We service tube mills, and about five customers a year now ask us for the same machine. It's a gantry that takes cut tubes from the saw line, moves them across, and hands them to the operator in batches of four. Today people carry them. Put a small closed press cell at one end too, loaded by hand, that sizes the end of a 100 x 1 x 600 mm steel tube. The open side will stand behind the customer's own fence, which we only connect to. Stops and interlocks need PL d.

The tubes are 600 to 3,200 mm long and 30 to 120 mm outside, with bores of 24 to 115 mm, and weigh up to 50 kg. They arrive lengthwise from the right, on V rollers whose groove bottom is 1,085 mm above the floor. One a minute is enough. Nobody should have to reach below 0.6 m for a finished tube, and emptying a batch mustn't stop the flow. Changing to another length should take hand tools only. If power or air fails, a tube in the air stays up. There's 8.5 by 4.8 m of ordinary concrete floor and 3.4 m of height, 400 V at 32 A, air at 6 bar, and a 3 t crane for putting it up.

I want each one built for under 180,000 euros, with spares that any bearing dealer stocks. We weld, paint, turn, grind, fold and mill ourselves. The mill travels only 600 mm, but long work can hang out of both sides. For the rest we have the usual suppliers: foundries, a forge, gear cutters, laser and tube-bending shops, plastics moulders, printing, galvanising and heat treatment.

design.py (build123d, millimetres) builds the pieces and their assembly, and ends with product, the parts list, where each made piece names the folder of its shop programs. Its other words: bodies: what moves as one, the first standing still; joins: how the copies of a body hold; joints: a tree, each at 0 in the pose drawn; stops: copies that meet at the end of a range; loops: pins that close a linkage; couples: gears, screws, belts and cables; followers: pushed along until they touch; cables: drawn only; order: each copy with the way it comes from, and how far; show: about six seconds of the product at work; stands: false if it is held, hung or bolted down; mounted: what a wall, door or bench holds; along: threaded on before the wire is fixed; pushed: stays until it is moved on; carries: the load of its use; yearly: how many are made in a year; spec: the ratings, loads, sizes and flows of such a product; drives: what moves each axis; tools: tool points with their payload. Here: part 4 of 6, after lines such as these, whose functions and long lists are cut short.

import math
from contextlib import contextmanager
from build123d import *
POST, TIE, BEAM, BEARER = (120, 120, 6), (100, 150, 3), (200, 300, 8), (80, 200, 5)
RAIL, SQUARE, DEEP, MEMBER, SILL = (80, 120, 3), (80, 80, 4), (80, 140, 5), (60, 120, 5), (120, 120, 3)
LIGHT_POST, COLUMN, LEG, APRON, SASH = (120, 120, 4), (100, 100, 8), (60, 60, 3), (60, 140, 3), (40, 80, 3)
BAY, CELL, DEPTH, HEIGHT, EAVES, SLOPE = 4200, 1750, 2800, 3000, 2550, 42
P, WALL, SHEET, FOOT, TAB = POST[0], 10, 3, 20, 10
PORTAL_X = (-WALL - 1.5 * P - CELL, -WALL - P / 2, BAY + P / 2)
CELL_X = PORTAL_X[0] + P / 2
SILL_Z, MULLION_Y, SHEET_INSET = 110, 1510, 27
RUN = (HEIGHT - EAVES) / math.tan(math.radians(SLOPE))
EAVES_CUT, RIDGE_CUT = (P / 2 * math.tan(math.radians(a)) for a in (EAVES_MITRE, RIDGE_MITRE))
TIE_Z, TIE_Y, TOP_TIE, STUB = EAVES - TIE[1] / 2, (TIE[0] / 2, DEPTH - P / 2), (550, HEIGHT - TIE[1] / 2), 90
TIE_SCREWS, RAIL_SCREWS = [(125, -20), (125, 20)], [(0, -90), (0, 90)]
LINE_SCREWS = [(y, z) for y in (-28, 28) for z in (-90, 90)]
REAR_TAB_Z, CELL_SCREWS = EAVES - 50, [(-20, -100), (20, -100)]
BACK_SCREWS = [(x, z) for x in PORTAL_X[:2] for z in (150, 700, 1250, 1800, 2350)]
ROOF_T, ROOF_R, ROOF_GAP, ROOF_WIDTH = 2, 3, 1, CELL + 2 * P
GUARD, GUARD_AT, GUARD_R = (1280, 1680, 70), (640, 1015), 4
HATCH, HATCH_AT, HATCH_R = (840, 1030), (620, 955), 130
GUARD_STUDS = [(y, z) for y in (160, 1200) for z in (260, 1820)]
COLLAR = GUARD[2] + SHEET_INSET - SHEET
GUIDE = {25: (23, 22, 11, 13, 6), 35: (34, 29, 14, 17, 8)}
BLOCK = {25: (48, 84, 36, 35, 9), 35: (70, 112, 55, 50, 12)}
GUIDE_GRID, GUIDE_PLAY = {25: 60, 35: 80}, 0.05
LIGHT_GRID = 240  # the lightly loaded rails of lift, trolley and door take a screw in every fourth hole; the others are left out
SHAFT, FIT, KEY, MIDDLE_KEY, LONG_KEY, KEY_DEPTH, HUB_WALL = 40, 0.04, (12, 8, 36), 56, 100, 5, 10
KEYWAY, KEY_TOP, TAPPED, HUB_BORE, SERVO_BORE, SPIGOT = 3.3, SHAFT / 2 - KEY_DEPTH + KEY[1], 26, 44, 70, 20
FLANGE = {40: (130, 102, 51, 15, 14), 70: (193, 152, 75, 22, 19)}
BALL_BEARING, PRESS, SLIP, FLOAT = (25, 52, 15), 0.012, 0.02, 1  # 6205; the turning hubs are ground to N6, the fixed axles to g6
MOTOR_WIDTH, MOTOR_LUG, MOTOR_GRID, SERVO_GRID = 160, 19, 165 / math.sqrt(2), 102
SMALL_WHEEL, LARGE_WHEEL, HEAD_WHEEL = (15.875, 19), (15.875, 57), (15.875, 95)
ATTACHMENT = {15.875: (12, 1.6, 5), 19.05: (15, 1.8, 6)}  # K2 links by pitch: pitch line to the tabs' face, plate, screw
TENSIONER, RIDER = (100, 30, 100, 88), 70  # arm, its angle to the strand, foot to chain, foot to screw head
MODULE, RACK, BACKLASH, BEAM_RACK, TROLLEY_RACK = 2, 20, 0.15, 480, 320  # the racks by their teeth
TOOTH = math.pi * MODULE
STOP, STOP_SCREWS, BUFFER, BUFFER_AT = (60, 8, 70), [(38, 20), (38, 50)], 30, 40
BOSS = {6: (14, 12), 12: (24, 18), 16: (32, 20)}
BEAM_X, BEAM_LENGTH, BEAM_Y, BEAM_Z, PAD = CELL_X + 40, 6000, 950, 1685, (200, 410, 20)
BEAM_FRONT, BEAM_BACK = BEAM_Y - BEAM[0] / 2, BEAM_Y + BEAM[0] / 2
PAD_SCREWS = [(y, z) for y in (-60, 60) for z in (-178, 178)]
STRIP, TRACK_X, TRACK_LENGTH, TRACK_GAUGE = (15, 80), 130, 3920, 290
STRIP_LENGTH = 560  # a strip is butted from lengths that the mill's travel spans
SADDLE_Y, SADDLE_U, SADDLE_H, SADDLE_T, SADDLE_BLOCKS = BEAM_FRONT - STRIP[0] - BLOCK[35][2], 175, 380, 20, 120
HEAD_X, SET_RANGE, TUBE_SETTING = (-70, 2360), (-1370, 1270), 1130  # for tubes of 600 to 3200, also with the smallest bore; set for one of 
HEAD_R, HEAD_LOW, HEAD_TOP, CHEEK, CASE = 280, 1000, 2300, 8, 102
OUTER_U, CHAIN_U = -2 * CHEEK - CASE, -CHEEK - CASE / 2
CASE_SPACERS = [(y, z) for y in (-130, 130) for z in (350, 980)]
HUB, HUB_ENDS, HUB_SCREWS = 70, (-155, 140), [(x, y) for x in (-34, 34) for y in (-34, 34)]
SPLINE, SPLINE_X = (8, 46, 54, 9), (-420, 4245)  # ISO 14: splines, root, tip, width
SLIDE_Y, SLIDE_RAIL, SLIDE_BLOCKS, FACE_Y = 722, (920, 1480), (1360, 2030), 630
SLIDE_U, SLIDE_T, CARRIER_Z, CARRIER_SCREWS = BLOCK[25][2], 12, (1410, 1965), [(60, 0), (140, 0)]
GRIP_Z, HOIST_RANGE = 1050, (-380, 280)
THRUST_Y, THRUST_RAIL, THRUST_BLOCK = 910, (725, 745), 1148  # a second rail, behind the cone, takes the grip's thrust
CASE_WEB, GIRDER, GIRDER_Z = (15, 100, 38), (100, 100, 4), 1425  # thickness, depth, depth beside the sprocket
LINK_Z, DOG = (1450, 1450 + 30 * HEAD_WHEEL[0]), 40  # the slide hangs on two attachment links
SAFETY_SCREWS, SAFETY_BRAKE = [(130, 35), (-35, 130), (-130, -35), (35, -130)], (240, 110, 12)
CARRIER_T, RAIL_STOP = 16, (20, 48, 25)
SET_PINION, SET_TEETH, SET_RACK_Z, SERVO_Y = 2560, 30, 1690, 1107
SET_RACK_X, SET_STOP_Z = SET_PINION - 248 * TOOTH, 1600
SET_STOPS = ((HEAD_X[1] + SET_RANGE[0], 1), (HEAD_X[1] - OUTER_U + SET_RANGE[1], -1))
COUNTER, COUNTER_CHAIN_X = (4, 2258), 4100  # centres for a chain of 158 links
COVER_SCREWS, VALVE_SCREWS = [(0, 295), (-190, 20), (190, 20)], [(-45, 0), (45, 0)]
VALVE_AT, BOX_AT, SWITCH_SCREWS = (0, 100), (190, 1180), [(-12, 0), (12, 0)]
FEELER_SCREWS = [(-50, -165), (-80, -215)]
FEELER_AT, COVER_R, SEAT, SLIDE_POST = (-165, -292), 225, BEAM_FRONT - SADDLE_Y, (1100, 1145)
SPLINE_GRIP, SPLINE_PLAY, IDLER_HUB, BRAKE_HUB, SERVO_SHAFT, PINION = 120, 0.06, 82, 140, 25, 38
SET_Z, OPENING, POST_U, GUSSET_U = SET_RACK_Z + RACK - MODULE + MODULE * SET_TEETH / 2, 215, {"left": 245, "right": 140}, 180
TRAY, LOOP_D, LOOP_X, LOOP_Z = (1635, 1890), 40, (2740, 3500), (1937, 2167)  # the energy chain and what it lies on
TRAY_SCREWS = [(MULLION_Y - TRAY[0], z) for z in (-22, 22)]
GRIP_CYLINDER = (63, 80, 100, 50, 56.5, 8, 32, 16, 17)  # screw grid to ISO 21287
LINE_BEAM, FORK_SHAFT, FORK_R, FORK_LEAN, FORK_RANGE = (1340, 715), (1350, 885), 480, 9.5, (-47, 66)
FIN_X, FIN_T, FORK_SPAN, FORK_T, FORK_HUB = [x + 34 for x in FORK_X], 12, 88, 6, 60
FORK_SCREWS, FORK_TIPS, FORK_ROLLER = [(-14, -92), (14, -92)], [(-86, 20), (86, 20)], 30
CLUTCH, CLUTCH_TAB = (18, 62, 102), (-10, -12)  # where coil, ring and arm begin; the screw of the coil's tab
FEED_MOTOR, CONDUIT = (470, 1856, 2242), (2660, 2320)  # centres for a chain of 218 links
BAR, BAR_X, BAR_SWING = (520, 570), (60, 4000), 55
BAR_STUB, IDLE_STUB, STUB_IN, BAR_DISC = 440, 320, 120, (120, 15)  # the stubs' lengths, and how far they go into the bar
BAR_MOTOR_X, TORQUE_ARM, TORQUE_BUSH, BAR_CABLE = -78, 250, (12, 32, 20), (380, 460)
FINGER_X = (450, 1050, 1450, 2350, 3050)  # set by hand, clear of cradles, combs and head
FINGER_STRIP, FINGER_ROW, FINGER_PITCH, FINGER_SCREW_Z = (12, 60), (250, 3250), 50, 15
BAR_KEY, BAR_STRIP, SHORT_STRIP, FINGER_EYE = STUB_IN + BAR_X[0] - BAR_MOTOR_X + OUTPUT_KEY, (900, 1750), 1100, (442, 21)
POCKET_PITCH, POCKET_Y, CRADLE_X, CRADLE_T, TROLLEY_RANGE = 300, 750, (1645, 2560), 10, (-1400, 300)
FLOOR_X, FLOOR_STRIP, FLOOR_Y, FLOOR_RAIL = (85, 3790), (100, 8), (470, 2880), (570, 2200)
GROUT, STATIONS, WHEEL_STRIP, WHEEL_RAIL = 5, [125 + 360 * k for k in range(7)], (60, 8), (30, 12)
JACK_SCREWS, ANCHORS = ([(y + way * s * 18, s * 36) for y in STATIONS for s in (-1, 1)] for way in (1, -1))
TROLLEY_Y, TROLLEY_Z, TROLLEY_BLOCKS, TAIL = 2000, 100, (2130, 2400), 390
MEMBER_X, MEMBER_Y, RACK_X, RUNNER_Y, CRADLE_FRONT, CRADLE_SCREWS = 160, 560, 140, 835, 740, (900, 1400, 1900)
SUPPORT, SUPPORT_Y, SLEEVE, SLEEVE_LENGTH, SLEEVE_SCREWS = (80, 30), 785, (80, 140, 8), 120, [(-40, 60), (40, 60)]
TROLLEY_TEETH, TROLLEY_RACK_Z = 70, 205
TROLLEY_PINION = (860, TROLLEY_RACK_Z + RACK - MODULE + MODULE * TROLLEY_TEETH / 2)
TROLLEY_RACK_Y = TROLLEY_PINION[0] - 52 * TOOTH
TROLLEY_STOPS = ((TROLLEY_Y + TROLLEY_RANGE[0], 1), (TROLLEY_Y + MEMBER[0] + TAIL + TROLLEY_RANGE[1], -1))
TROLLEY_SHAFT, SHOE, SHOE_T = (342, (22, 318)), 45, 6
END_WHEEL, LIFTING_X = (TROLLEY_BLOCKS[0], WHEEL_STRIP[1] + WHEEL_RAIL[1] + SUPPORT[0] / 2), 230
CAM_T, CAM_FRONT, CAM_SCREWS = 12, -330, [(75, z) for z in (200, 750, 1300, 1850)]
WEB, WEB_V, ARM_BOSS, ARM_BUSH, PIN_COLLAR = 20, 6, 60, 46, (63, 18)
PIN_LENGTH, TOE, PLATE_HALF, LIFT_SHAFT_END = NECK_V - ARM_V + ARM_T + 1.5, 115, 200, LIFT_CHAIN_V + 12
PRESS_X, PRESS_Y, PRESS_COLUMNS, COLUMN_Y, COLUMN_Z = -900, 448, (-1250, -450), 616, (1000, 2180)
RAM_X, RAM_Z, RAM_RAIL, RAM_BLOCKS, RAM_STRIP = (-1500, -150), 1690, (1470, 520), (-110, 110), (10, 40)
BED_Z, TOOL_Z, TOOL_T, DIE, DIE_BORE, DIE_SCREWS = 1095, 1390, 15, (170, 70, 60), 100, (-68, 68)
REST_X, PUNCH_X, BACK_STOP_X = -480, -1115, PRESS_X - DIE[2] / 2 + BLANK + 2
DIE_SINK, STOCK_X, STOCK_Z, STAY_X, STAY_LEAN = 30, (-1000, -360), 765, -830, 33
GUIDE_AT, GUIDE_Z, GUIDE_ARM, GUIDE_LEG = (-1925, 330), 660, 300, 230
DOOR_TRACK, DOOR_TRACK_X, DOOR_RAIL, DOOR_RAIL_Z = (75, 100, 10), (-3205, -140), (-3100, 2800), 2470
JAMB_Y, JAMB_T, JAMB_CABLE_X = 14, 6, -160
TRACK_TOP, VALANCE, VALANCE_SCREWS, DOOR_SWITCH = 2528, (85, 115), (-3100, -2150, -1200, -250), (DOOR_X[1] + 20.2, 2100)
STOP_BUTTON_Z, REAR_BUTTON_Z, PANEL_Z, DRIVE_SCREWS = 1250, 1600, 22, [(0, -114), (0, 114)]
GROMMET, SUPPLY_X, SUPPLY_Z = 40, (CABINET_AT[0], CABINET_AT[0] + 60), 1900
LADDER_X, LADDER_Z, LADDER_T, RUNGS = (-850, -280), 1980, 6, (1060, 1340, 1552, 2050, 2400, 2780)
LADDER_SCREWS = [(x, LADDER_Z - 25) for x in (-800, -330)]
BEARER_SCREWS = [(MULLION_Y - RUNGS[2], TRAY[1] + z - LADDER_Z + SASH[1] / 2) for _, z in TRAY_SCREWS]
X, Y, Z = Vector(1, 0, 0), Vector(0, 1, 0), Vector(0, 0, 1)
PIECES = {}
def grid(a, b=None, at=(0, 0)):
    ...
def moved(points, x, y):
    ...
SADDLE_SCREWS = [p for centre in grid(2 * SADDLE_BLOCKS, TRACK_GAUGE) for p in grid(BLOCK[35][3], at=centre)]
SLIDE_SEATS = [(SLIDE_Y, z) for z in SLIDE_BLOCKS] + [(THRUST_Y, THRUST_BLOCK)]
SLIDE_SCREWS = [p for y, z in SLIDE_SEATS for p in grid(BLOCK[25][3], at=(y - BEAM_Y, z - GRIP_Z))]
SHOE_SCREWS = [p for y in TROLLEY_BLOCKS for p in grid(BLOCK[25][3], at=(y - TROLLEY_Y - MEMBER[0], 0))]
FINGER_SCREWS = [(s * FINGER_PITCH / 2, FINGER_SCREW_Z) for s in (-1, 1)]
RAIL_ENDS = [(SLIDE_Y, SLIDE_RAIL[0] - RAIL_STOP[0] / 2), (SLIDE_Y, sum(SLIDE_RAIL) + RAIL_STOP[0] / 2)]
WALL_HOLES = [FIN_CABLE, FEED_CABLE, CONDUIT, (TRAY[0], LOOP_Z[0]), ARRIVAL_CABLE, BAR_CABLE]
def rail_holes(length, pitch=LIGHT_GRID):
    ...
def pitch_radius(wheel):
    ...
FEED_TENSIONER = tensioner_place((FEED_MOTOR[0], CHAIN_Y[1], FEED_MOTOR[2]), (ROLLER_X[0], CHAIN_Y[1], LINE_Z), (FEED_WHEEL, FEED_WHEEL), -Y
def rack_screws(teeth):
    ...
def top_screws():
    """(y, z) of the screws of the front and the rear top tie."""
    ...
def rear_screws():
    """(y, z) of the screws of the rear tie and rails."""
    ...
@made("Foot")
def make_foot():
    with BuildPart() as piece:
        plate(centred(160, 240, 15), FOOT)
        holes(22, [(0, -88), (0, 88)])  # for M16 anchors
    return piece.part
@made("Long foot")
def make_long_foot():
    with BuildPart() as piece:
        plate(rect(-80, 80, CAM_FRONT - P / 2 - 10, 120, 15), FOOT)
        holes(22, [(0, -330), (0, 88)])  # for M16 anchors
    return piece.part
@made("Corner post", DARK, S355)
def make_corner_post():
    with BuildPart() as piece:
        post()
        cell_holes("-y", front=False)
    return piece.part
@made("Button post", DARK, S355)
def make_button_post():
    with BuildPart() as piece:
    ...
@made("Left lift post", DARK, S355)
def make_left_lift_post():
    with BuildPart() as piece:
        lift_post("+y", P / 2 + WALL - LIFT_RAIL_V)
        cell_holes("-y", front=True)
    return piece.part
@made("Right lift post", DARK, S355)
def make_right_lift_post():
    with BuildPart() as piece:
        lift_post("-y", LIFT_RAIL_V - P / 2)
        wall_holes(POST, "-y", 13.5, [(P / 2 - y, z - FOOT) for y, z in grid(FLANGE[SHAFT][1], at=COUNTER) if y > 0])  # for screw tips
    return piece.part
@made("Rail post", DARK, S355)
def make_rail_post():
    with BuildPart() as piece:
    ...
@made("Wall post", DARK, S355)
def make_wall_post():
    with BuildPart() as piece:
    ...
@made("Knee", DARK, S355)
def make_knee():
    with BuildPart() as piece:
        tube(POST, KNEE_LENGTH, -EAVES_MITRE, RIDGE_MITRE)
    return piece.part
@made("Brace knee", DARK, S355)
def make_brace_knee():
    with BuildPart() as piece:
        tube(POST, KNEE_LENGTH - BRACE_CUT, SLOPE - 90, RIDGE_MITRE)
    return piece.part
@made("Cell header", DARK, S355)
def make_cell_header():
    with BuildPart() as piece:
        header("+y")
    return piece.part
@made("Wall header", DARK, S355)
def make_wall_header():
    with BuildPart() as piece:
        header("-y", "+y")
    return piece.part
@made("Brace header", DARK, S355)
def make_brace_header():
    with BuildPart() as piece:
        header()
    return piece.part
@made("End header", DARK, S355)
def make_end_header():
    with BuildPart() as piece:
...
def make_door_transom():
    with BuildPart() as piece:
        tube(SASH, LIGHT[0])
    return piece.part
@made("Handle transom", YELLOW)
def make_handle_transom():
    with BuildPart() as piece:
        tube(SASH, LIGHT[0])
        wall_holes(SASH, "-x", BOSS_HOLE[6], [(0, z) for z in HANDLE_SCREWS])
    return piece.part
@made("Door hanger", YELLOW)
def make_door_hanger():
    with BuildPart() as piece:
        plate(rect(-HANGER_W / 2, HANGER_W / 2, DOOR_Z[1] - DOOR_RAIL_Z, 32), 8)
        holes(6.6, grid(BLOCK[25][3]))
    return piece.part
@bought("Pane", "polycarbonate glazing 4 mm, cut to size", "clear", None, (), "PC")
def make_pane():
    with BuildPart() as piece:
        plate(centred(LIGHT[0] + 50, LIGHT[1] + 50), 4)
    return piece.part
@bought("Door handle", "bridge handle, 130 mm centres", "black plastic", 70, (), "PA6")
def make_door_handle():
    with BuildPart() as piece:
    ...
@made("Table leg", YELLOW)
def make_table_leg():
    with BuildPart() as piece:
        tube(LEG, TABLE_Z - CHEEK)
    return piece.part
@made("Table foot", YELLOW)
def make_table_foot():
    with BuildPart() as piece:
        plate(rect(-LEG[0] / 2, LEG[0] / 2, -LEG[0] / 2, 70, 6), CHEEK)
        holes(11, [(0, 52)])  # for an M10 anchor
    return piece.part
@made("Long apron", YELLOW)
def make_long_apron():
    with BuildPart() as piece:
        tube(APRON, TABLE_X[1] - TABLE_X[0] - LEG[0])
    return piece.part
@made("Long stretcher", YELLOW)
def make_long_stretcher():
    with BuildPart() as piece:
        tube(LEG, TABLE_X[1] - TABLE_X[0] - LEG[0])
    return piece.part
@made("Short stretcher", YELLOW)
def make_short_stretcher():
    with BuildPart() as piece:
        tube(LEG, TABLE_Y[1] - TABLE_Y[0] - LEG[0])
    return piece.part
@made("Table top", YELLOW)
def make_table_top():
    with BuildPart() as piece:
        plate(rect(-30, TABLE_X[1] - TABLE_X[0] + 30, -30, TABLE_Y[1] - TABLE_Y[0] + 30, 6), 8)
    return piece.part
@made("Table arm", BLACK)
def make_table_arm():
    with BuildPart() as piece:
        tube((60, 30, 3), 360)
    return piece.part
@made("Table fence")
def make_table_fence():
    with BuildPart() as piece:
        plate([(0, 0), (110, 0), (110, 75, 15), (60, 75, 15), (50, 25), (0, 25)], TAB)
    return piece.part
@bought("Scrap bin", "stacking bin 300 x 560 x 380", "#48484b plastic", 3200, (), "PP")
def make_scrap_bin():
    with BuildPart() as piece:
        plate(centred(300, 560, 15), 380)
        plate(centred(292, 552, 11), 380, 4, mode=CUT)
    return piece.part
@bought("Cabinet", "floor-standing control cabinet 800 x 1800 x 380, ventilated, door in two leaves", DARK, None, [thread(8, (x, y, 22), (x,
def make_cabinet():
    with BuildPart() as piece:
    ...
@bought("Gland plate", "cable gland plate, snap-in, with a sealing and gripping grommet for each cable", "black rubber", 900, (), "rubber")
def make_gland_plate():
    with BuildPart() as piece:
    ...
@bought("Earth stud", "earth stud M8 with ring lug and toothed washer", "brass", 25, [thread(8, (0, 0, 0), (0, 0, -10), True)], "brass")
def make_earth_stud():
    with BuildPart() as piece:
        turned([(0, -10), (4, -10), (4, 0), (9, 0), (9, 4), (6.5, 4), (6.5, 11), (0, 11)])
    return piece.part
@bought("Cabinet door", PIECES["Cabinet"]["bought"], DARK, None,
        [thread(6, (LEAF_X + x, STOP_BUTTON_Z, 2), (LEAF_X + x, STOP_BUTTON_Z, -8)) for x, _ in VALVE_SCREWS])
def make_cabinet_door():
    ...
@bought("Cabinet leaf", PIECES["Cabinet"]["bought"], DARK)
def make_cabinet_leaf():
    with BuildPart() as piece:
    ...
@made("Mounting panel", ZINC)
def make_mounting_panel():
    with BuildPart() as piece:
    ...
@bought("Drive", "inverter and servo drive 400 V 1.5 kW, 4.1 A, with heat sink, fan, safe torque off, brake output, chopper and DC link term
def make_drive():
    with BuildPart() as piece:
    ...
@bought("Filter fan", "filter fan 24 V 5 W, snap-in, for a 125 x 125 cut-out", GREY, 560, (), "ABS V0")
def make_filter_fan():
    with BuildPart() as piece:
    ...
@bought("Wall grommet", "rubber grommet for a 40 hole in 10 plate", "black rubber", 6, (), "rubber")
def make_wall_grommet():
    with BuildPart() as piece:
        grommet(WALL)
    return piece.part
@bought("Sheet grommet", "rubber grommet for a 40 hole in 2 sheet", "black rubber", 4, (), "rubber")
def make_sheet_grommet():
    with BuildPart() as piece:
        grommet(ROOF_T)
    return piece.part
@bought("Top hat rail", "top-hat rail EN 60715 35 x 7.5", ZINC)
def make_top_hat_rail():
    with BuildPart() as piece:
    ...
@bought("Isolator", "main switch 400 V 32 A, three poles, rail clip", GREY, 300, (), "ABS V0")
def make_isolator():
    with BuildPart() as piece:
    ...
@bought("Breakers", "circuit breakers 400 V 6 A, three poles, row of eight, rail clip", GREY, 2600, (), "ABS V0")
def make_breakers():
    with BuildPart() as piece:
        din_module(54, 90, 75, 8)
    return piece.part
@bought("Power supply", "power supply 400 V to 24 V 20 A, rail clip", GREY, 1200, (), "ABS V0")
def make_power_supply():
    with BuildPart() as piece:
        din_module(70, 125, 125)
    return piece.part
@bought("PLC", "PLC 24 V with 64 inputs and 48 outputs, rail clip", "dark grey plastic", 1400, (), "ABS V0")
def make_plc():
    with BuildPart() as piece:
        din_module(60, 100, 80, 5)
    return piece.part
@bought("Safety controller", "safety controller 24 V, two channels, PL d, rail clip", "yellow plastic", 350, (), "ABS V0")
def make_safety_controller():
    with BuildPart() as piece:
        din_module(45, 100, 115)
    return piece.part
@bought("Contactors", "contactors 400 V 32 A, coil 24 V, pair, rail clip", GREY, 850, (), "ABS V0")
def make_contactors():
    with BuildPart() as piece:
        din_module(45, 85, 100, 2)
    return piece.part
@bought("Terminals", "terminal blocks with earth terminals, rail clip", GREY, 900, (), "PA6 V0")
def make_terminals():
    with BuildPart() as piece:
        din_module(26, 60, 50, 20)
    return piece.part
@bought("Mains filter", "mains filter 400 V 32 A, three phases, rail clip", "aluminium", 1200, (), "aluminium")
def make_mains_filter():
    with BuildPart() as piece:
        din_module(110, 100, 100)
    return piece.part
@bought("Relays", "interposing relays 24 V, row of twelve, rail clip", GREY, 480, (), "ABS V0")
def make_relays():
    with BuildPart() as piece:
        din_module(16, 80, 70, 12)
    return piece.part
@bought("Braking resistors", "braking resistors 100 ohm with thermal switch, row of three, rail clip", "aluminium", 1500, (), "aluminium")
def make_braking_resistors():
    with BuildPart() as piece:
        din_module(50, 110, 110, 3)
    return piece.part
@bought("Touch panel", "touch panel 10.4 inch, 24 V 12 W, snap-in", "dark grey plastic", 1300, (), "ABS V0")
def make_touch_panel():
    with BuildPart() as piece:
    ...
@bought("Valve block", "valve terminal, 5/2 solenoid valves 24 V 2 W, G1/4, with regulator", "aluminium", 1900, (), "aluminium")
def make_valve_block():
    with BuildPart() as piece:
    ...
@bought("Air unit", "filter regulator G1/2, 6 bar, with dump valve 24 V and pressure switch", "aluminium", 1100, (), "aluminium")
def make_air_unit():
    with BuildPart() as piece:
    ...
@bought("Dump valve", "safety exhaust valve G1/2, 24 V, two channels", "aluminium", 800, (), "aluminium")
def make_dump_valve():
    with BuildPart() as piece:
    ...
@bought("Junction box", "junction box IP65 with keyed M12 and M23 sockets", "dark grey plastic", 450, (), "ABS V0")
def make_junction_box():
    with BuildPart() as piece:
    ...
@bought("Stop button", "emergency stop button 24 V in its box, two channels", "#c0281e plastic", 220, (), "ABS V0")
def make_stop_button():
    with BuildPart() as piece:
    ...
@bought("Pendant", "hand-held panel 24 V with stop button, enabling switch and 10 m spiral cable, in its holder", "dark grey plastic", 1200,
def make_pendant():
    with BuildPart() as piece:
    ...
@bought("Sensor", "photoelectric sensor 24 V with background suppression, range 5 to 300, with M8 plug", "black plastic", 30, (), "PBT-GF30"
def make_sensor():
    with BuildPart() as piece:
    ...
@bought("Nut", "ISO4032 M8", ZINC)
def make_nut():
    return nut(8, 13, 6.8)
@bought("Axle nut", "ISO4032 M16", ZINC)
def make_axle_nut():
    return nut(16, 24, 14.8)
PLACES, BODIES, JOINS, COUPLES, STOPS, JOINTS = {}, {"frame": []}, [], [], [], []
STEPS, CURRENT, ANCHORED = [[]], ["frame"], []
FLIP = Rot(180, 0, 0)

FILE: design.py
def at(point, z=Z, x=X):
    return Location(Plane(point, x_dir=x, z_dir=z))


def yz(x, y=0, z=0, way=1):
    """Local Z along X (or against it), local Y up."""
    return at((x, y, z), X * way, Y * way)


def xz(x, y, z, way=1):
    """Local Z toward the front (or the back), local Y up."""
    return at((x, y, z), Y * -way, X * way)


def up(place, z):
    return place * Pos(0, 0, z)


def axis_of(place):
    return Plane(place).z_dir


def numbers(vector):
    return [round(v, 4) for v in Vector(vector)]


def step(copies, way):
    """way: from the copies' place outward, one move or a list of moves."""
    if isinstance(way, str):
        STEPS[-1].append({"put": copies, "in_place": way})
    elif isinstance(way, list):
        STEPS[-1].append({"put": copies, "path": [numbers(v) for v in way]})
    else:
        STEPS[-1].append({"put": copies, "from": numbers(way.normalized()), "travel": round(way.length)})


def copy(name, place, body=None):
    PLACES.setdefault(name, []).append(place)
    label = f"{name}-{len(PLACES[name])}"
    BODIES.setdefault(body or CURRENT[-1], []).append(label)
    return label


def put(name, place, way=Z * 300, **joins):
    """Sets one copy; joins: weld, press, glue ... and the copy or copies that it is joined to."""
    label = copy(name, place)
    step([label], way)
    for kind, others in joins.items():
        join(kind, label, others)
    return label


def join(kind, one, others):
    JOINS.extend([one, other, kind] for other in ([others] if isinstance(others, str) else others))


def unit(fixed, moving, place, way, on, moves, inner=None):
    """The two parts of a bought unit, each on its body."""
    pair = [copy(fixed, place, on), copy(moving, inner or place, moves)]
    step(pair, way)
    return pair


@contextmanager
def body(name):
    CURRENT.append(name)
    yield
    CURRENT.pop()


@contextmanager
def group(name, way):
    """What is built aside and then brought in as one."""
    STEPS.append([])
    yield
    steps = STEPS.pop()
    steps[0] = {"put": steps[0]["put"]}
    STEPS[-1].append({"group": name, "steps": steps})
    step(["@" + name], way)


def bolt(size, place, points, z, way=1, standard="ISO4762", sunk=0, then=()):
    """Screws whose heads bear on the height z of a place, from above (1) or below (-1); then: more of their way out."""
    name = {"ISO4762": "Screw ", "ISO7380": "Button screw ", "ISO4026": "Set screw "}[standard] + size
    PIECES[name] = {"bought": f"{standard} {size}"}
    spots = [place * Pos(x, y, z) * (FLIP if way < 0 else Location()) for x, y in points]
    labels = [copy(name, spot) for spot in spots]
    for batch in [[label] for label in labels] if sunk else [labels]:  # those in wells or round a shaft go in one by one
        out = axis_of(place) * way * (int(size.split("x")[1]) + 5 + sunk)
        step(batch, [out, *then] if then else out)
    return labels


def bosses(size, face, points, host):
    """Tapped bosses, welded flush with a face."""
    name = {6: "Small boss", 12: "Boss", 16: "Large boss"}[size]
    labels = [copy(name, face * Pos(x, y, -BOSS[size][1])) for x, y in points]
    step(labels, axis_of(face) * 30)
    for label in labels:
        join("weld", label, host)


def set_screw(place, z, radius=(SHAFT - FIT) / 2, length=HUB_WALL, sunk=0):
    bolt(f"M8x{length}", place * Plane.YZ.location, [(0, z)], radius + length, standard="ISO4026", sunk=sunk)


def set_screws(place, z, sunk=0):
    """One on the shaft and one on the key."""
    set_screw(place, z, sunk=sunk)
    set_screw(place * Rot(0, 0, 90), z, KEY_TOP, 8, sunk)


def key(place, z, name="Key"):
    seat = place * Pos(0, SHAFT / 2 - KEY_DEPTH, z) * Rot(-90, 0, 0)
    return put(name, seat, axis_of(seat) * 30)


def joint(name, kind, on, point, axis, span=None, **more):
    JOINTS.append({"name": name, "type": kind, "on": on, "moves": name, "at": numbers(point), "axis": numbers(axis),
                   **({"range": [round(v, 2) for v in span]} if span else {}), **more})


def chain_drive(name, first, second, axis, driver, follower):
    """A chain from the point first to second; driver and follower are (joint, sprocket)."""
    loop = put(name, at(first, axis, Vector(second) - Vector(first)), "wound")  # laid round and closed by its connecting link
    COUPLES.append({"follows": follower[0], "drive": driver[0], "between": [follower[1], driver[1]], "belt": loop})


def anchor(kind, wheel, place, carrier):
    """A dog, welded to its carrier, and the chain's attachment link on it; the place is on the pitch line, Z toward the dog."""
    face, t, screw = ATTACHMENT[wheel[0]]
    put(kind + " dog", up(place, face), axis_of(place) * -200, weld=carrier)
    put(kind + " attachment", place, axis_of(place) * -50)
    bolt(f"M{screw}x12", place, grid(2 * wheel[0], wheel[0]), face - t, -1)


def tensioner(place, way):
    put("Tensioner", place, way)
    bolt("M10x100", place, [(0, 0)], TENSIONER[3], then=way)


def stop(point, facing, normal, screws="M8x16"):
    """A rubber buffer on an angle; its face stands over the point."""
    side = normal.cross(facing)
    place = at(Vector(point) - facing * BUFFER - side * (STOP[2] / 2), side, -facing)
    with group(f"stop {len(PLACES.get('Buffer', [])) + 1}", [normal * 2, facing * -60]):
        put("Stop angle", place)
        buffer = put("Buffer", at(Vector(point) - facing * BUFFER + normal * BUFFER_AT, facing, normal), facing * 20)
    bolt(screws, place * Plane.XZ.location, STOP_SCREWS, -STOP[1], -1)
    return buffer


def guide(name, size, length, place, screws, pitch=LIGHT_GRID):
    rail = put(name, place, axis_of(place) * 40)
    bolt(screws, place, [(x, 0) for x in rail_holes(length, pitch)], GUIDE[size][3], sunk=15)
    return rail


def bearing(place, moves, way, bore=SHAFT):
    names = ("Flange bearing", "Bearing insert") if bore == SHAFT else ("Hub bearing", "Hub insert")
    unit(*names, place, way, CURRENT[-1], moves)


def lock(place, moves, bore=SHAFT):
    with body(moves):
        set_screw(place, FLANGE[bore][2] - 7, (bore - FIT) / 2)


def bolt_flange(place, bore=SHAFT):
    bolt("M12x30" if bore == SHAFT else "M16x40", place, grid(FLANGE[bore][1]), FLANGE[bore][3], sunk=1)


def bolt_motor(place):
    bolt("M10x30", place, grid(MOTOR_GRID), MOTOR_LUG, sunk=MOTOR_WIDTH - 15)


def geared_motor(name, place, output, moves, way):
    unit(name + " motor", name + " output", place, way, "frame", moves, output)


def on_axle(hub, place, length, spindle, spindle_place, moves):
    """A hub on its fixed axle, with a ball bearing pressed in at each end; the axle's screw clamps the first inner ring."""
    with body(moves):
        turning = put(hub, place)
    fixed = put(spindle, spindle_place, axis_of(place) * 300)
    for z, way in ((0, -1), (length - BALL_BEARING[2], 1)):
        _, outer = unit("Inner ring", "Outer ring", up(place, z), axis_of(place) * way * 60, CURRENT[-1], moves)
        join("press", outer, turning)
    return fixed


def knee_place(x, way, start=0):
    c, s = math.cos(math.radians(SLOPE)), math.sin(math.radians(SLOPE))
    return up(at((x, DEPTH / 2 - way * (DEPTH - P) / 2, EAVES - EAVES_CUT), Vector(0, way * c, s), Vector(0, -way * s, c)), start)


def header_place(x):
    return at((x, RUN + RIDGE_CUT, HEIGHT - P / 2), Y, Z)


def portal(x, front_foot, front_post, rear_post, top, inward=0):
    """A frame of posts, knees and header, MAG welded; an end frame (inward 1 or -1) also has sill, mullion and beam bearer."""
    parts = {"feet": [], "posts": [], "knees": []}
    for way, foot, upright in ((1, front_foot, front_post), (-1, "Foot", rear_post)):
        y = DEPTH / 2 - way * (DEPTH - P) / 2
        parts["feet"].append(put(foot, at((x, y, 0))))
        parts["posts"].append(put(upright, at((x, y, FOOT), Z, Y * -way), weld=parts["feet"][-1]))
        parts["knees"].append(put("Knee", knee_place(x, way), weld=parts["posts"][-1]))
    ANCHORED.extend(parts["feet"])
    parts["header"] = put(top, header_place(x), weld=parts["knees"])
    if inward:
        side = X * inward * 200
        parts["sill"] = put("Sill", at((x, P, SILL_Z), Y), side, weld=parts["posts"])
        parts["mullion"] = put("Mullion", at((x, MULLION_Y, SILL_Z + P / 2), Z, X * inward), side, weld=[parts["sill"], parts["header"]])
        parts["uprights"] = [parts["posts"][0], parts["mullion"]]
        bearer = put("Beam bearer", at((x + inward * (P - BEARER[0]) / 2, P, BEAM_Z), Y), side, weld=parts["uprights"])
        put("Beam pad", yz(x + inward * P / 2, BEAM_Y, BEAM_Z, inward), side, weld=bearer)
    return parts


def outward(side, v):
    """The x of a distance v outside the left (-1) or right (1) side of the bay."""
    return BAY / 2 + side * (BAY / 2 + v)

def between(side, v0, v1, y=0, z=0):
    return yz(min(outward(side, v0), outward(side, v1)), y, z)


def bay_bosses(x, way, parts):
    """The bosses in the side of a portal that faces the bay."""
    for points, host in ((CAM_SCREWS, parts["posts"][0]), (rear_screws(), parts["posts"][1]), (moved(TIE_SCREWS, *TOP_TIE), parts["header"])):
        bosses(12, yz(x, way=way), [(way * y, z) for y, z in points], host)


def idler_guard(side, foot):
    guard = put("Idler cheek", between(side, TOE, TOE + TAB), Y * -400, weld=foot)
    put("Toe plate", xz(min(outward(side, 0), outward(side, TOE)), CAM_FRONT + TAB, 0), Y * -100, weld=[foot, guard])


def short_tie(tab, points, y, z, way, turn=0):
    """A tie between the cell's portals, bolted by a tab at each end; the front one carries the door's track."""
    start = yz(CELL_X, y, z) * Rot(0, 0, turn)
    with group(f"short tie {y:.0f}", way):
        tie = put("Short tie", up(start, TAB))
        put(tab, start, X * -100, weld=tie)
        put(tab, up(start, CELL - TAB), X * 100, weld=tie)
        if y == TIE_Y[0]:
            put("Door track", at((DOOR_TRACK_X[0], 0, TRACK_TOP), X, -Y), Y * -200, weld=tie)
    bolt("M12x25", start, points, TAB)
    bolt("M12x25", start, points, CELL - TAB, -1)


def cell_bosses(x, way, parts):
    """The bosses in the side of a portal that faces the cell."""
    for points, host in zip([moved(CELL_SCREWS, y, TIE_Z) for y in TIE_Y] + [top_screws()], parts["posts"] + [parts["header"]]):
        bosses(12, yz(x, way=way), [(way * y, z) for y, z in points], host)


def build_cell():
    """The two portals are welded and painted as flat frames; ties, ladder and back sheet are screwed on at the site."""
    left = portal(PORTAL_X[0], "Foot", "Button post", "Corner post", "Cell header", 1)
    cell_bosses(CELL_X, 1, left)
    bosses(6, yz(CELL_X, *TRAY), TRAY_SCREWS, left["mullion"])
    for sheet in ("Front cell sheet", "Rear cell sheet"):  # stitch welded
        put(sheet, yz(CELL_X - P + SHEET_INSET), X * -200, weld=[left["sill"], left["mullion"], left["header"]])
    x, y = GUIDE_AT
    stand = put("Guide stand", at((x, y, SILL_Z + P / 2)), X * 200, weld=left["sill"])
    arm = put("Guide arm", yz(x + LEG[0] / 2, y, GUIDE_Z - 90), X * 200, weld=stand)
    leg = put("Guide leg", at((x + LEG[0] + GUIDE_ARM, y, GUIDE_Z - GUIDE_LEG)), X * 200, weld=arm)
    put("Guide plate", at((x, y, GUIDE_Z)), weld=[stand, leg])
    put("Door guide", yz(PORTAL_X[0] - WEB / 2), Y * -200, weld=left["posts"][0])
    start, back = yz(CELL_X, RUNGS[2], LADDER_Z - SASH[1] / 2), xz(0, DEPTH + ROOF_T, 0)
    end = up(start, CELL + P - LADDER_T) * Rot(0, 0, 180)
    with group("cable ladder", X * 300):
        bearer = put("Ladder bearer", up(start, LADDER_T))
        put("Bearer end plate", start, X * -100, weld=bearer)
        put("Bearer end plate", end, X * 100, weld=bearer)
        ladder = put("Cable ladder", at((0, 0, LADDER_Z)), weld=bearer)
        put("Ladder foot", up(back, ROOF_T), Y * 100, weld=ladder)
    bolt("M6x16", start, BEARER_SCREWS, LADDER_T)
    with group("wall portal", X * 500):
        middle = portal(PORTAL_X[1], "Long foot", "Left lift post", "Wall post", "Wall header")
        bay_bosses(-WALL, 1, middle)
        cell_bosses(CELL_X + CELL, -1, middle)
        wall = put("Dividing wall", yz(-WALL), X * 200, weld=middle["posts"])
        bosses(12, yz(0, *LINE_BEAM), LINE_SCREWS, wall)
        put("Bar boss", yz(0, *BAR), X * 200, weld=wall)
        put("Torque post", yz(-WALL, BAR[0] - TORQUE_ARM, BAR[1], -1), X * -100, weld=wall)
        put("Shaft sleeve", yz(0, *TROLLEY_PINION), X * 200, weld=wall)
        put("Feed motor bracket", xz(FEED_MOTOR[0], FEED_MOTOR[1] + TOOL_T, FEED_MOTOR[2]), X * 200, weld=wall)
        put("Tensioner lug", up(xz(*FEED_TENSIONER.position), -TAB), X * 200, weld=wall)
        idler_guard(-1, middle["feet"][0])
        put("Door jamb", xz(0, JAMB_Y + JAMB_T, 0), Y * -200, weld=middle["posts"][0])
    for y in TIE_Y:
        short_tie("Cell tab", CELL_SCREWS, y, TIE_Z, Z * 700)
    for y, turn in ((TOP_TIE[0], 0), (DEPTH - TOP_TIE[0], 180)):
        short_tie("Tie tab", TIE_SCREWS, y, TOP_TIE[1], Z * 300, turn)
    bolt("M6x16", end, BEARER_SCREWS, 0, -1)
    put("Back sheet", back, Y * 200)
    bolt("M6x10", back, BACK_SCREWS + LADDER_SCREWS, 0, -1, "ISO7380")
    step([copy("Wall grommet", yz(-WALL, *p)) for p in WALL_HOLES], X * 30)
    step([copy("Sheet grommet", back * Pos(x, SUPPLY_Z)) for x in SUPPLY_X], Y * 30)
    put("Sheet grommet", yz(CELL_X - P + SHEET_INSET, P + 40, STOP_BUTTON_Z), X * 30)
    put("Jamb grommet", xz(JAMB_CABLE_X, JAMB_Y + JAMB_T, DOOR_SWITCH[1]), Y * -30)


def support_wheel(name, place):
    unit("Support sleeve", "Support wheel", place, axis_of(place) * 100, "trolley", name)
    bolt("M16x60", place, [(0, 0)], -CRADLE_T, -1)
    put("Axle nut", up(place, SUPPORT[1] + 4), axis_of(place) * 30)
    joint(name, "hinge", "trolley", up(place, SUPPORT[1] / 2).position, X)


def build_cradle(x, way):
    """A cradle on its runner, whose sleeve is locked anywhere along the trolley's beam to suit the tube's length."""
    name, face = f"support wheel {(3 - way) // 2}", x + CRADLE_T * (1 - way) / 2
    middle, side = face - way * MEMBER[0] / 2, yz(face, 0, TROLLEY_Z, way)
    screws, wheel = [(way * y, 0) for y in CRADLE_SCREWS], yz(face, SUPPORT_Y, SUPPORT[0] / 2, -way)
    w, h, t = SLEEVE
    sleeve = yz(face - SLEEVE_LENGTH * (1 + way) / 2, TROLLEY_Y - t + w / 2, TROLLEY_Z + MEMBER[1] / 2 + t - h / 2)
    with group(f"cradle {x}", X * (BAY - x)):
        runner = put("Runner", at((middle, RUNNER_Y, TROLLEY_Z), Y, X * way))
        put("Runner sleeve", sleeve, Y * 50, weld=runner)
        bosses(12, side, screws, runner)
        put("Cradle", yz(x, POCKET_Y), X * way * 50)
        bolt("M12x25", side, screws, CRADLE_T)
        support_wheel(name, wheel)
    bolt("M8x12", sleeve * Plane.YZ.location, SLEEVE_SCREWS, w / 2, standard="ISO4026")


def build_trolley():
    (left, right), top = FLOOR_X, GROUT + FLOOR_STRIP[1]
    strip, shoe = at((left, FLOOR_Y[0], GROUT), Z, Y), at((left, TROLLEY_Y + MEMBER[0], top + BLOCK[25][2]), Z, Y)
    levelled = put("Floor strip", strip, X * 200)
    bolt("M10x16", strip, JACK_SCREWS, 16 - GROUT, standard="ISO4026")
    ANCHORED.append(put("Grout bed", up(strip, -GROUT), "poured", glue=levelled))  # the anchors go through strip and grout
    guide("Floor rail", 25, FLOOR_RAIL[1], at((left, FLOOR_RAIL[0], top), Z, Y), "M6x20")
    ANCHORED.append(put("Wheel strip", at((right, FLOOR_Y[0], 0), Z, Y), X * 200))
    put("Wheel rail", at((right, FLOOR_RAIL[0], WHEEL_STRIP[1] + WHEEL_RAIL[1] / 2), Y), weld=ANCHORED[-1])
    with body("trolley"):
        for y in TROLLEY_BLOCKS:
            put("Guide block", at((left, y, top), Z, Y), Y * 800)
        with group("trolley", [Z * 30, X * 300, Z * 600]):
            beam = put("Trolley beam", yz(FLOOR_X[0] - SHOE, TROLLEY_Y + MEMBER[0] / 2, TROLLEY_Z))
            for x, way in zip(CRADLE_X, (1, -1)):
                build_cradle(x, way)
            member = put("Side member", at((MEMBER_X, MEMBER_Y, TROLLEY_Z), Y), weld=beam)
            tail = put("Trolley tail", at((left + SHOE + MEMBER[0] / 2, TROLLEY_Y + MEMBER[0], TROLLEY_Z), Y), weld=beam)
            put("Trolley shoe", shoe, weld=tail)
            wheel = yz(right - SUPPORT[1] / 2 - 3, *END_WHEEL)
            put("End wheel lug", up(wheel, -CRADLE_T), Y * 100, weld=beam)
            support_wheel("support wheel 3", wheel)
            level = TROLLEY_Z + MEMBER[1] / 2
            put("Lifting eye", yz(MEMBER_X + TAB, MEMBER_Y + 40, level), weld=member)
            put("Lifting eye", xz(LIFTING_X, TROLLEY_Y + (MEMBER[0] + TAB) / 2, level), weld=beam)
            start = yz(RACK_X - RACK / 2, TROLLEY_RACK_Y, TROLLEY_RACK_Z)
            put("Rack carrier", up(start, RACK), weld=member)
            toothed = put("Trolley rack", start)
            bolt("M6x30", start, rack_screws(TROLLEY_RACK), 0, -1)
        bolt("M6x12", shoe, SHOE_SCREWS, SHOE_T)
    for (y, way), travel, struck in zip(TROLLEY_STOPS, TROLLEY_RANGE, (beam, "Trolley shoe-1")):
        STOPS.append({"joint": "trolley", "at": travel, "between": [struck, stop((FLOOR_X[0], y, top), Y * way, Z)]})
    spindle = at((RACK_X + RACK / 2 - 1, *TROLLEY_PINION), -X, Z)
    motor, output = at((-WALL, *TROLLEY_PINION), -X, Y), at((-WALL, *TROLLEY_PINION), -X, Z)
    geared_motor("Trolley", motor, output, "trolley pinion", X * -300)
    bolt_motor(motor)
    with body("trolley pinion"):
        with group("trolley pinion", X * 500):
            put("Trolley shaft", spindle)
            for z in TROLLEY_SHAFT[1]:
                key(spindle, z)
            pinion = put("Trolley pinion", spindle, X * 80)
            set_screws(spindle, PINION - 9)
        set_screws(output, MOTOR_WIDTH + 12)
    joint("trolley", "slide", "frame", (FLOOR_X[0], TROLLEY_BLOCKS[0], top + 15), Y, TROLLEY_RANGE)
    joint("trolley pinion", "hinge", "frame", (-WALL - MOTOR_WIDTH / 2, *TROLLEY_PINION), X)
    COUPLES.append({"follows": "trolley pinion", "drive": "trolley", "ratio": 360 / (TOOTH * TROLLEY_TEETH), "between": [pinion, toothed]})


def build_bar():
    """The bar turns in two self-aligning bearings; its motor rides on the left stub and leans on a torque arm."""
    motor, output = at((BAR_MOTOR_X, *BAR), -X, -Z), yz(BAR_MOTOR_X, *BAR, -1)
    ends, seat = [yz(BAR_X[0], *BAR, -1), yz(BAR_X[1], *BAR)], yz(-WALL, *BAR, -1)
    bearing(seat, "bar", X * -200)
    bolt("M12x40", seat, grid(FLANGE[SHAFT][1]), FLANGE[SHAFT][3], sunk=100)
    with group("bar", X * 400):
        with body("bar"):
            bar = put("Bar", yz(BAR_X[0], *BAR))
            for name, end in zip(("Bar stub", "Idle stub"), ends):  # welded with both stubs lying in V-blocks
                with group(name.lower(), axis_of(end) * 200):
                    stub = put(name, up(end, -STUB_IN))
                    disc = put("Bar disc", end, axis_of(end) * -200, weld=stub)
                    put("Bar plug", up(end, TAB - STUB_IN), axis_of(end) * -100, weld=stub)
                join("weld", disc, bar)
            y = BAR[0] + SQUARE[0] / 2 + FINGER_STRIP[0]
            put("Finger strip", yz(FINGER_ROW[0], y - FINGER_STRIP[0] / 2, BAR[1]), Y * 100, weld=bar)
            for x in FINGER_X:
                with group(f"finger {x}", Y * 100):
                    foot = put("Finger foot", xz(x, y, BAR[1], -1))
                    put("Bar finger", yz(x - TAB / 2, *BAR), Y * 100, weld=foot)
                bolt("M8x20", xz(x, y, BAR[1], -1), FINGER_SCREWS, TAB)
            fitting("Sensor", yz(FINGER_X[0] - TAB / 2, BAR[0] + FINGER_EYE[0], BAR[1] + FINGER_EYE[1], -1))
            for name, x in (("Bar strip", BAR_STRIP[0]), ("Short bar strip", sum(BAR_STRIP))):
                put(name, yz(x, BAR[0], BAR[1] + SQUARE[1] / 2 + 6), weld=bar)
        bearing(yz(BAY, *BAR, -1), "bar", X * 200)
    lock(seat, "bar")
    with body("bar"):
        key(up(ends[0], -STUB_IN), BAR_KEY, "Long key")
    with group("bar motor", X * -300):
        geared_motor("Bar", motor, output, "bar", X * -300)
        arm = put("Torque arm", up(output, -TAB), X * 100)
        bolt_motor(motor)
        put("Torque bush", output * Pos(TORQUE_ARM, 0, -TORQUE_BUSH[2]), X * 50, press=arm)
    bolt("M12x40", output, [(TORQUE_ARM, 0)], 0)
    with body("bar"):
        set_screws(output, MOTOR_WIDTH + 12)
    joint("bar", "hinge", "frame", up(seat, 20).position, X, (-BAR_SWING, 0))


class Head:
    """Places on the left (0) or right (1) head."""

    def __init__(self, k):
        self.side, self.s, self.x = ("left", "right")[k], 1 - 2 * k, HEAD_X[k]
        self.on, self.hub = ("frame", "setting")[k], ("transfer", "sliding hub")[k]
        self.inward, self.wheels = X * self.s, ()

    def point(self, u, y=BEAM_Y, z=HEAD_LOW):
        return self.x + self.s * u, y, z

    def layer(self, u0, u1, y=BEAM_Y, z=HEAD_LOW):
        return yz(*min(self.point(u0, y, z), self.point(u1, y, z)))

    def front(self, y0, y1, z):
        return xz(self.x, y1 if self.s > 0 else y0, z, self.s)


def build_case(h):
    """A head's chain case with its sprockets, threaded over the beam."""
    out, idler = h.inward * -300, h.side + " idler"
    top, low = yz(*h.point(CHAIN_U, z=HEAD_TOP)), yz(*h.point(CHAIN_U))
    inside, outside = yz(*h.point(0)), yz(*h.point(OUTER_U))
    seats = [yz(*h.point(0, z=HEAD_TOP), h.s), yz(*h.point(OUTER_U, z=HEAD_TOP), -h.s)]
    saddle = xz(h.x, SADDLE_Y, BEAM_Z)
    with group(h.side + " head", X * (BAY + 400 - h.x)):
        inner = put("Inner cheek", h.layer(0, -CHEEK))
        seat = put("Saddle", saddle, out, weld=inner)
        rear = 2 * BEAM_Y - SADDLE_Y
        webs = [put("Case web", xz(h.point(-CHEEK)[0], y + CASE_WEB[0] * (h.s < 0), 0, -h.s), out, weld=inner) for y in (SADDLE_Y - CASE_WEB[0], rear)]
        join("weld", webs[0], seat)
        put("Case girder", at(h.point(-CHEEK - GIRDER[0] / 2, SADDLE_Y, GIRDER_Z), Y), out, weld=[inner, *webs])
        for y, z in CASE_SPACERS:
            put("Case spacer", yz(*h.point(-CHEEK - CASE, BEAM_Y + y, HEAD_LOW + z), h.s), out, weld=inner)
        put("Case band", low * FLIP, out, weld=inner)
        hood = put("Case band", top, out, weld=inner)
        if h.side == "left":
            put("Upper head rib", h.front(BEAM_BACK, BEAM_BACK + SLIDE_T, BEAM_Z + OPENING), -out, weld=inner)
            put("Lower head rib", h.front(BEAM_BACK, BEAM_BACK + SLIDE_T, BEAM_Z - OPENING), -out, weld=inner)
        else:
            put("Chain driver", at(h.point(CHAIN_U, BEAM_Y + HEAD_R, LOOP_Z[1] - LOOP_D / 2 - SLIDE_T - 1), Z, Y), Y * 100, weld=hood)
        bosses(16, seats[0], grid(FLANGE[HUB][1]), inner)
        bearing(seats[0], h.hub, -out, HUB)
        bolt_flange(seats[0], HUB)
        with body(h.hub), group(h.side + " hub", out):
            hub = put("Spline hub", top)
            upper = put("Head sprocket", top, X * 200)
            bolt("M8x20", top, HUB_SCREWS, 5)
        with group(idler, out):
            on_axle("Idler hub", up(low, -IDLER_HUB / 2), IDLER_HUB, "Idler axle", up(low, -CASE / 2), idler)
            put("Short spacer", up(low, -CASE / 2), X * -40)
            with body(idler):
                lower = put("Head sprocket", low, X * 200)
                bolt("M8x20", low, HUB_SCREWS, 5)
        bolt("M10x25", inside, [(0, 0)], 0, h.s)
        h.wheels = (h.hub, upper), (idler, lower)
        with group(h.side + " outer cheek", out):
            outer = put("Outer cheek", h.layer(OUTER_U, OUTER_U + CHEEK))
            bosses(16, seats[1], grid(FLANGE[HUB][1]), outer)
            if h.side == "right":
                put("Servo bracket", xz(SET_PINION, SERVO_Y, SET_Z), X * 100, weld=outer)
            else:
                for point in SAFETY_SCREWS:
                    put("Case spacer", seats[1] * Pos(*point, CASE) * FLIP, out, weld=outer)
        bolt("M10x25", outside, CASE_SPACERS + [(0, 0)], 0, -h.s)
        bearing(seats[1], h.hub, out, HUB)
        bolt_flange(seats[1], HUB)
        for seat in seats:
            lock(seat, h.hub, HUB)
        put("Case cover", h.layer(OUTER_U, OUTER_U - SHEET), out)
        bolt("M8x12", outside, COVER_SCREWS, -h.s * SHEET, -h.s, "ISO7380")
        put("Feeler arm", h.layer(OUTER_U, OUTER_U - CHEEK), out)
        bolt("M8x16", outside, FEELER_SCREWS, -h.s * CHEEK, -h.s)
        for name, u, (y, z) in (("Valve block", SHEET, VALVE_AT), ("Junction box", 0, BOX_AT)):
            fitting(name, yz(*h.point(OUTER_U - u, BEAM_Y + y, HEAD_LOW + z), -h.s), 25 if u == SHEET else 20)
        if h.side == "right":
            fitting("Sensor", outside * Pos(*FEELER_AT, CHEEK) * Rot(0, 0, 180))
        for name, y, (start, length) in (("Slide rail", SLIDE_Y, SLIDE_RAIL), ("Thrust rail", THRUST_Y, THRUST_RAIL)):
            guide(name, 25, length, at(h.point(0, y, start), h.inward, Z), "M6x20", GUIDE_GRID[25])
    bolt("M8x30", saddle, SADDLE_SCREWS, SADDLE_T)
    joint(idler, "hinge", h.on, low.position, X)
    return hub


def fitting(name, place, length=20):
    """A small bought unit on two screws."""
    put(name, place, axis_of(place) * 60)
    bolt(f"M{5 if name == 'Sensor' else 6}x{length}", place, SWITCH_SCREWS if name == "Sensor" else VALVE_SCREWS, 12)


def build_slide(h):
    """A head's yellow slide with its grip; it hangs on the front strand of the head's chain."""
    name, grip, forward = h.side + " slide", h.side + " grip", Y * -200
    u = SLIDE_U + SLIDE_T
    face, cylinder = yz(*h.point(u, z=GRIP_Z)), yz(*h.point(u, z=GRIP_Z), h.s)
    with body(name), group(name, Z * -1500):
        back = put("Slide plate", h.layer(SLIDE_U, u, z=GRIP_Z))
        front = put(h.side.title() + " slide face", h.front(FACE_Y, FACE_Y + TAB, GRIP_Z), forward, weld=back)
        put(h.side.title() + " slide post", at(h.point(POST_U[h.side], FACE_Y + TAB + 25, SLIDE_POST[0])), h.inward * 400, weld=front)
        if h.side == "left":
            put("Slide stiffener", at(h.point(GUSSET_U + 35, FACE_Y - 15, SLIDE_POST[0])), forward, weld=front)
            put("Slide gusset", at(h.point(GUSSET_U, FACE_Y + TAB, SLIDE_POST[0] - 5), -X, Y), h.inward * 400, weld=front)
        put(h.side.title() + " slide ledge", at(h.point(0, FACE_Y, SLIDE_POST[0] - TAB)), forward, weld=front)
        for y, z in SLIDE_SEATS:
            put("Guide block", at(h.point(0, y, z), h.inward, Z), -forward)
        bolt("M6x20", face, SLIDE_SCREWS, 0, h.s)
        kind = "Datum" if h.side == "left" else "Grip"
        unit(kind + " cylinder", kind + " rod", cylinder, -forward, name, grip)
        bolt("M8x25", cylinder, grid(GRIP_CYLINDER[4]), -SLIDE_T, -1)
        with body(grip):
            put("Cone", up(cylinder, GRIP_CYLINDER[2] + GRIP_CYLINDER[8]), h.inward * 60)
    with body(name):
        for z, level in zip(CARRIER_Z, LINK_Z):
            with group(f"{h.side} carrier {z}", forward):
                carrier = put("Chain carrier", h.front(FACE_Y - CARRIER_T, FACE_Y, z))
                anchor("Chain", HEAD_WHEEL, at(h.point(CHAIN_U, BEAM_Y - pitch_radius(HEAD_WHEEL), level), -Y), carrier)
            bolt("M8x25", xz(h.x, FACE_Y, z), [(h.s * x, y) for x, y in CARRIER_SCREWS], CARRIER_T)
    with body(h.on):
        chain_drive("Head chain", h.point(CHAIN_U, z=HEAD_TOP), h.point(CHAIN_U), X, *h.wheels)
        for y, z in RAIL_ENDS:
            end = at(h.point(0, y, z), h.inward, Z)
            put("Rail stop", end, h.inward * 10)
            bolt("M8x35", end, [(0, 0)], RAIL_STOP[2])
    hoist(name, h.on, h.hub, h.point(15, SLIDE_Y, SLIDE_BLOCKS[0]), HEAD_WHEEL, h.point(CHAIN_U, z=HEAD_TOP), -1, LINK_Z[1], HOIST_RANGE)
    joint(grip, "slide", name, up(cylinder, GRIP_CYLINDER[2] - 8).position, h.inward, (0, GRIP_CYLINDER[3]))


def hoist(name, on, drive, block, wheel, centre, strand, anchor_z, rise, wrap=90):
    """A slide on the front (-1) or rear (1) strand of a chain, which pulls from wrap degrees up its sprocket."""
    r = pitch_radius(wheel)
    (x, y, z), out = centre, r + 0.3 * wheel[0]
    c, s = math.cos(math.radians(wrap)), math.sin(math.radians(wrap))
    joint(name, "slide", on, block, Z, rise)
    COUPLES.append({"follows": name, "drive": drive, "ratio": strand * math.radians(r), "cable": True})
    CABLES.append({"d": 5, "finish": "blackened steel", "through": [
        [drive, numbers((x, y + strand * out * c, z + out * s)), numbers((0, strand * s, -c))],
        [on, numbers((x, y + strand * out, z)), [0, 0, -1]],
        [name, numbers((x, y + strand * out, anchor_z)), [0, 0, -1]]]})


def build_press_frame(beam):
    columns = []
    for x in PRESS_COLUMNS:
        strut = put("Press strut", at((x, COLUMN_Y + COLUMN[1] / 2, BEAM_Z), Y), Y * -300, weld=beam)
        columns.append(put("Press column", at((x, COLUMN_Y, COLUMN_Z[0])), Y * -300, weld=strut))
        put("Ram strip", at((x, COLUMN_Y - COLUMN[1] / 2, RAM_RAIL[0]), Z, -Y), Y * -100, weld=columns[-1])
    put("Press yoke", at((PRESS_X, PRESS_Y, COLUMN_Z[1])), weld=columns)
    y = COLUMN_Y - COLUMN[1] / 2 - P / 2
    bed = put("Tool carrier", yz(RAM_X[0], y, BED_Z), Y * -300, weld=columns)
    put("Carrier cap", yz(RAM_X[1], y, BED_Z), X * 50, weld=bed)
    risers = [put("Tool riser", at((x, y - 10, BED_Z + P / 2)), Y * -300, weld=bed) for x in (PRESS_X, PUNCH_X, BACK_STOP_X - 20)]
    table = put("Tool table", at((PRESS_X, PRESS_Y, TOOL_Z - DIE[1] - TOOL_T)), Y * -300, weld=risers)
    put("Punch bracket", yz(PUNCH_X, PRESS_Y, TOOL_Z), Y * -300, weld=table)
    put("Back stop", yz(BACK_STOP_X, PRESS_Y, TOOL_Z), Y * -300, weld=table)
    foot = at((STAY_X, y, STOCK_Z + SQUARE[1] / 2)) * Rot(0, -STAY_LEAN, 0)
    stay = put("Carrier stay", foot, Y * -300, weld=bed)
    put("Stock carrier", yz(STOCK_X[0], y, STOCK_Z), Y * -300, weld=stay)


def build_beam():
    ends = [yz(BEAM_X, BEAM_Y, BEAM_Z, -1), yz(BEAM_X + BEAM_LENGTH, BEAM_Y, BEAM_Z)]
    heads, tracks = [Head(0), Head(1)], [BEAM_Z - TRACK_GAUGE / 2, BEAM_Z + TRACK_GAUGE / 2]
    with group("beam", X * 2600):
        beam = put("Main beam", yz(BEAM_X, BEAM_Y, BEAM_Z))
        for end in ends:
            put("Beam end plate", end, axis_of(end) * 100, weld=beam)
        for z, x, way in zip(tracks, (TRACK_X, TRACK_X + TRACK_LENGTH), (X, -X)):
            for along in range(0, TRACK_LENGTH, STRIP_LENGTH):
                put("Rail strip", up(at((x, BEAM_FRONT, z), way, -Y), along), Y * -100, weld=beam)
            put("Head seat", yz(HEAD_X[0] - SADDLE_U, BEAM_FRONT - SEAT / 2, z), Y * -100, weld=beam)
        build_press_frame(beam)
        build_press()
        build_case(heads[0])
        build_slide(heads[0])
        for z in tracks:
            guide("Beam rail", 35, TRACK_LENGTH, xz(TRACK_X, BEAM_FRONT - STRIP[0], z), "M8x30", GUIDE_GRID[35])
            with body("setting"):
                for u in (-SADDLE_BLOCKS, SADDLE_BLOCKS):
                    put("Large guide block", xz(HEAD_X[1] + u, BEAM_FRONT - STRIP[0], z), X * 2200)
        start = xz(SET_RACK_X, BEAM_BACK + RACK, SET_RACK_Z)
        toothed = put("Beam rack", start, Y * 50)
        bolt("M6x30", start, rack_screws(BEAM_RACK), 0, -1)
        with body("setting"):
            sliding_hub = build_case(heads[1])
            motor, wheel = at((SET_PINION, SERVO_Y, SET_Z), Y, Z), at((SET_PINION, BEAM_BACK + 1, SET_Z), Y, Z)
            with group("setting servo", Y * 200):
                unit("Setting servo", "Setting output", motor, Y, "setting", "setting pinion")
                with body("setting pinion"):
                    pinion = put("Setting pinion", wheel, Y * -80)
                    set_screw(wheel, PINION - 9, (SERVO_SHAFT - FIT) / 2)
            bolt_flange(motor)
        build_slide(heads[1])
        for (x, way), travel, struck in zip(SET_STOPS, SET_RANGE, ("Inner cheek-2", "Outer cheek-2")):
            STOPS.append({"joint": "setting", "at": travel, "between": [struck, stop((x, BEAM_BACK, SET_STOP_Z), X * way, Y)]})
        drive = yz(COUNTER_CHAIN_X, BEAM_Y, HEAD_TOP)
        with body("transfer"):
            spline = put("Spline shaft", yz(SPLINE_X[0], BEAM_Y, HEAD_TOP), X * 3000)
            with group("drive hub", X * 400):
                put("Spline hub", drive)
                put("Large sprocket", drive, X * 200)
                bolt("M8x20", drive, HUB_SCREWS, 5)
            for hub in (drive, yz(*heads[0].point(CHAIN_U, z=HEAD_TOP))):
                set_screw(hub, HUB_ENDS[0] + 9, SPLINE[2] / 2, 8)
        bearing(yz(BAY, BEAM_Y, HEAD_TOP, -1), "transfer", X * 200, HUB)
        brake = yz(*heads[0].point(OUTER_U - CASE, z=HEAD_TOP), -1)
        unit("Safety brake", "Safety hub", brake, X * -200, "frame", "transfer")
        bolt("M10x30", brake, SAFETY_SCREWS, SAFETY_BRAKE[2], sunk=SAFETY_BRAKE[1])
        with body("transfer"):
            set_screw(brake, SAFETY_BRAKE[1] + 8, SPLINE[2] / 2)
    bolt("M20x40", ends[0], PAD_SCREWS, 0, -1)
    joint("setting", "slide", "frame", (HEAD_X[1] + SADDLE_BLOCKS, SADDLE_Y + 35, tracks[1]), X, SET_RANGE)
    joint("setting pinion", "hinge", "setting", (SET_PINION, SERVO_Y + 30, SET_Z), Y)
    turn = [-math.degrees(z / pitch_radius(HEAD_WHEEL)) for z in reversed(HOIST_RANGE)]
    joint("transfer", "hinge", "frame", heads[0].point(20, z=HEAD_TOP), X, turn)
    joint("sliding hub", "hinge", "setting", heads[1].point(20, z=HEAD_TOP), X)
    COUPLES.append({"follows": "setting pinion", "drive": "setting", "ratio": 360 / (TOOTH * SET_TEETH), "between": [pinion, toothed]})
    COUPLES.append({"follows": "sliding hub", "drive": "transfer", "ratio": 1, "between": [sliding_hub, spline]})
    return ends[1]


def build_end_frame(beam_end):
    with group("end frame", X * 500):
        parts = portal(PORTAL_X[2], "Long foot", "Right lift post", "Rail post", "End header", -1)
        bay_bosses(BAY, -1, parts)
        bosses(6, yz(BAY, *TRAY, -1), [(-y, z) for y, z in TRAY_SCREWS], parts["mullion"])
        bearer = put("Bar bearer", yz(BAY, *BAR), X * -100, weld=parts["uprights"])
        bosses(12, yz(BAY, *LINE_BEAM, -1), LINE_SCREWS, bearer)
        bearer = put("Shaft bearer", yz(BAY, BEAM_Y, HEAD_TOP), X * -100, weld=parts["uprights"])
        bosses(16, yz(BAY, BEAM_Y, HEAD_TOP, -1), grid(FLANGE[HUB][1]), bearer)
        idler_guard(1, parts["feet"][0])
        for y, upright in zip(TIE_Y, parts["posts"]):
            stub = put("Tie stub", yz(BAY + P, y, TIE_Z - 5), X * 100, weld=upright)
            put("Tie cap", yz(BAY + P + STUB, y, TIE_Z - 5), X * 100, weld=stub)
        x = BAY + P - SHEET_INSET
        for sheet in ("Front end sheet", "Rear end sheet"):  # stitch welded
            put(sheet, yz(x - ROOF_T), X * 200, weld=[parts["sill"], parts["mullion"], parts["header"]])
        with group("end guard", X * 200):
            guard = put("End guard", yz(BAY + P + GUARD[2], *GUARD_AT, -1))
            for way in (1, -1):
                put("Guard collar", at((x + COLLAR / 2, HATCH_AT[0], HATCH_AT[1] - way * HATCH[1] / 2), Z * way, Y), X * -200, weld=guard)
            for y, z in GUARD_STUDS:
                put("Guard stud", yz(x, y, z), X * -200, weld=guard)
        bolt("M8x16", yz(x), GUARD_STUDS, -ROOF_T, -1)
    bolt("M20x40", beam_end, PAD_SCREWS, 0, -1)
    for place, moves, bore in ((yz(BAY, *BAR, -1), "bar", SHAFT), (yz(BAY, BEAM_Y, HEAD_TOP, -1), "transfer", HUB)):
        bolt_flange(place, bore)
        lock(place, moves, bore)


def tabs(name, member, y, z, turn=0, v=0):
    """A tab on each end of a member that spans the bay."""
    for side in (-1, 1):
        put(name, between(side, v, v - TAB, y, z) * Rot(0, 0, turn), X * side * 100, weld=member)


def bolt_tabs(points, y, z, turn=0, v=0, left="M12x25", right="M12x25"):
    for side, size in ((-1, left), (1, right)):
        bolt(size, yz(outward(side, v - TAB), y, z) * Rot(0, 0, turn), points, 0, -side)


def fork_head(stem, arm):
    fork = arm * Pos(0, FORK_R)
    put("Fork bar", fork * Pos(0, FORK_SCREWS[0][1], -FORK_SPAN / 2), weld=stem)
    put("Fork", up(fork, -FORK_SPAN / 2 - FORK_T), X * -50)
    for tip in FORK_TIPS:
        put("Fork roller", fork * Pos(*tip, -FORK_SPAN / 2), X * 100)
    put("Fork", up(fork, FORK_SPAN / 2), X * 50)
    bolt("M8x110", fork, FORK_SCREWS + FORK_TIPS, FORK_SPAN / 2 + FORK_T)
    step([copy("Nut", fork * Pos(*p, -FORK_SPAN / 2 - FORK_T) * FLIP) for p in FORK_SCREWS + FORK_TIPS], X * -30)


def build_fork(x):
    arm, hub = yz(x, *FORK_SHAFT) * Rot(0, 0, -FORK_LEAN), yz(x + TAB - FORK_HUB, *FORK_SHAFT)
    key(hub, FORK_HUB / 2, "Middle key")
    with group(f"fork {x:.0f}", X * 3000):
        centre = put("Fork hub", hub)
        fork_head(put("Fork arm", up(arm, -TAB / 2), X * 50, weld=centre), arm)
    set_screws(hub, 9)


def clutch_place(x):
    return yz(x - TAB / 2 - CLUTCH[2], *FORK_SHAFT)
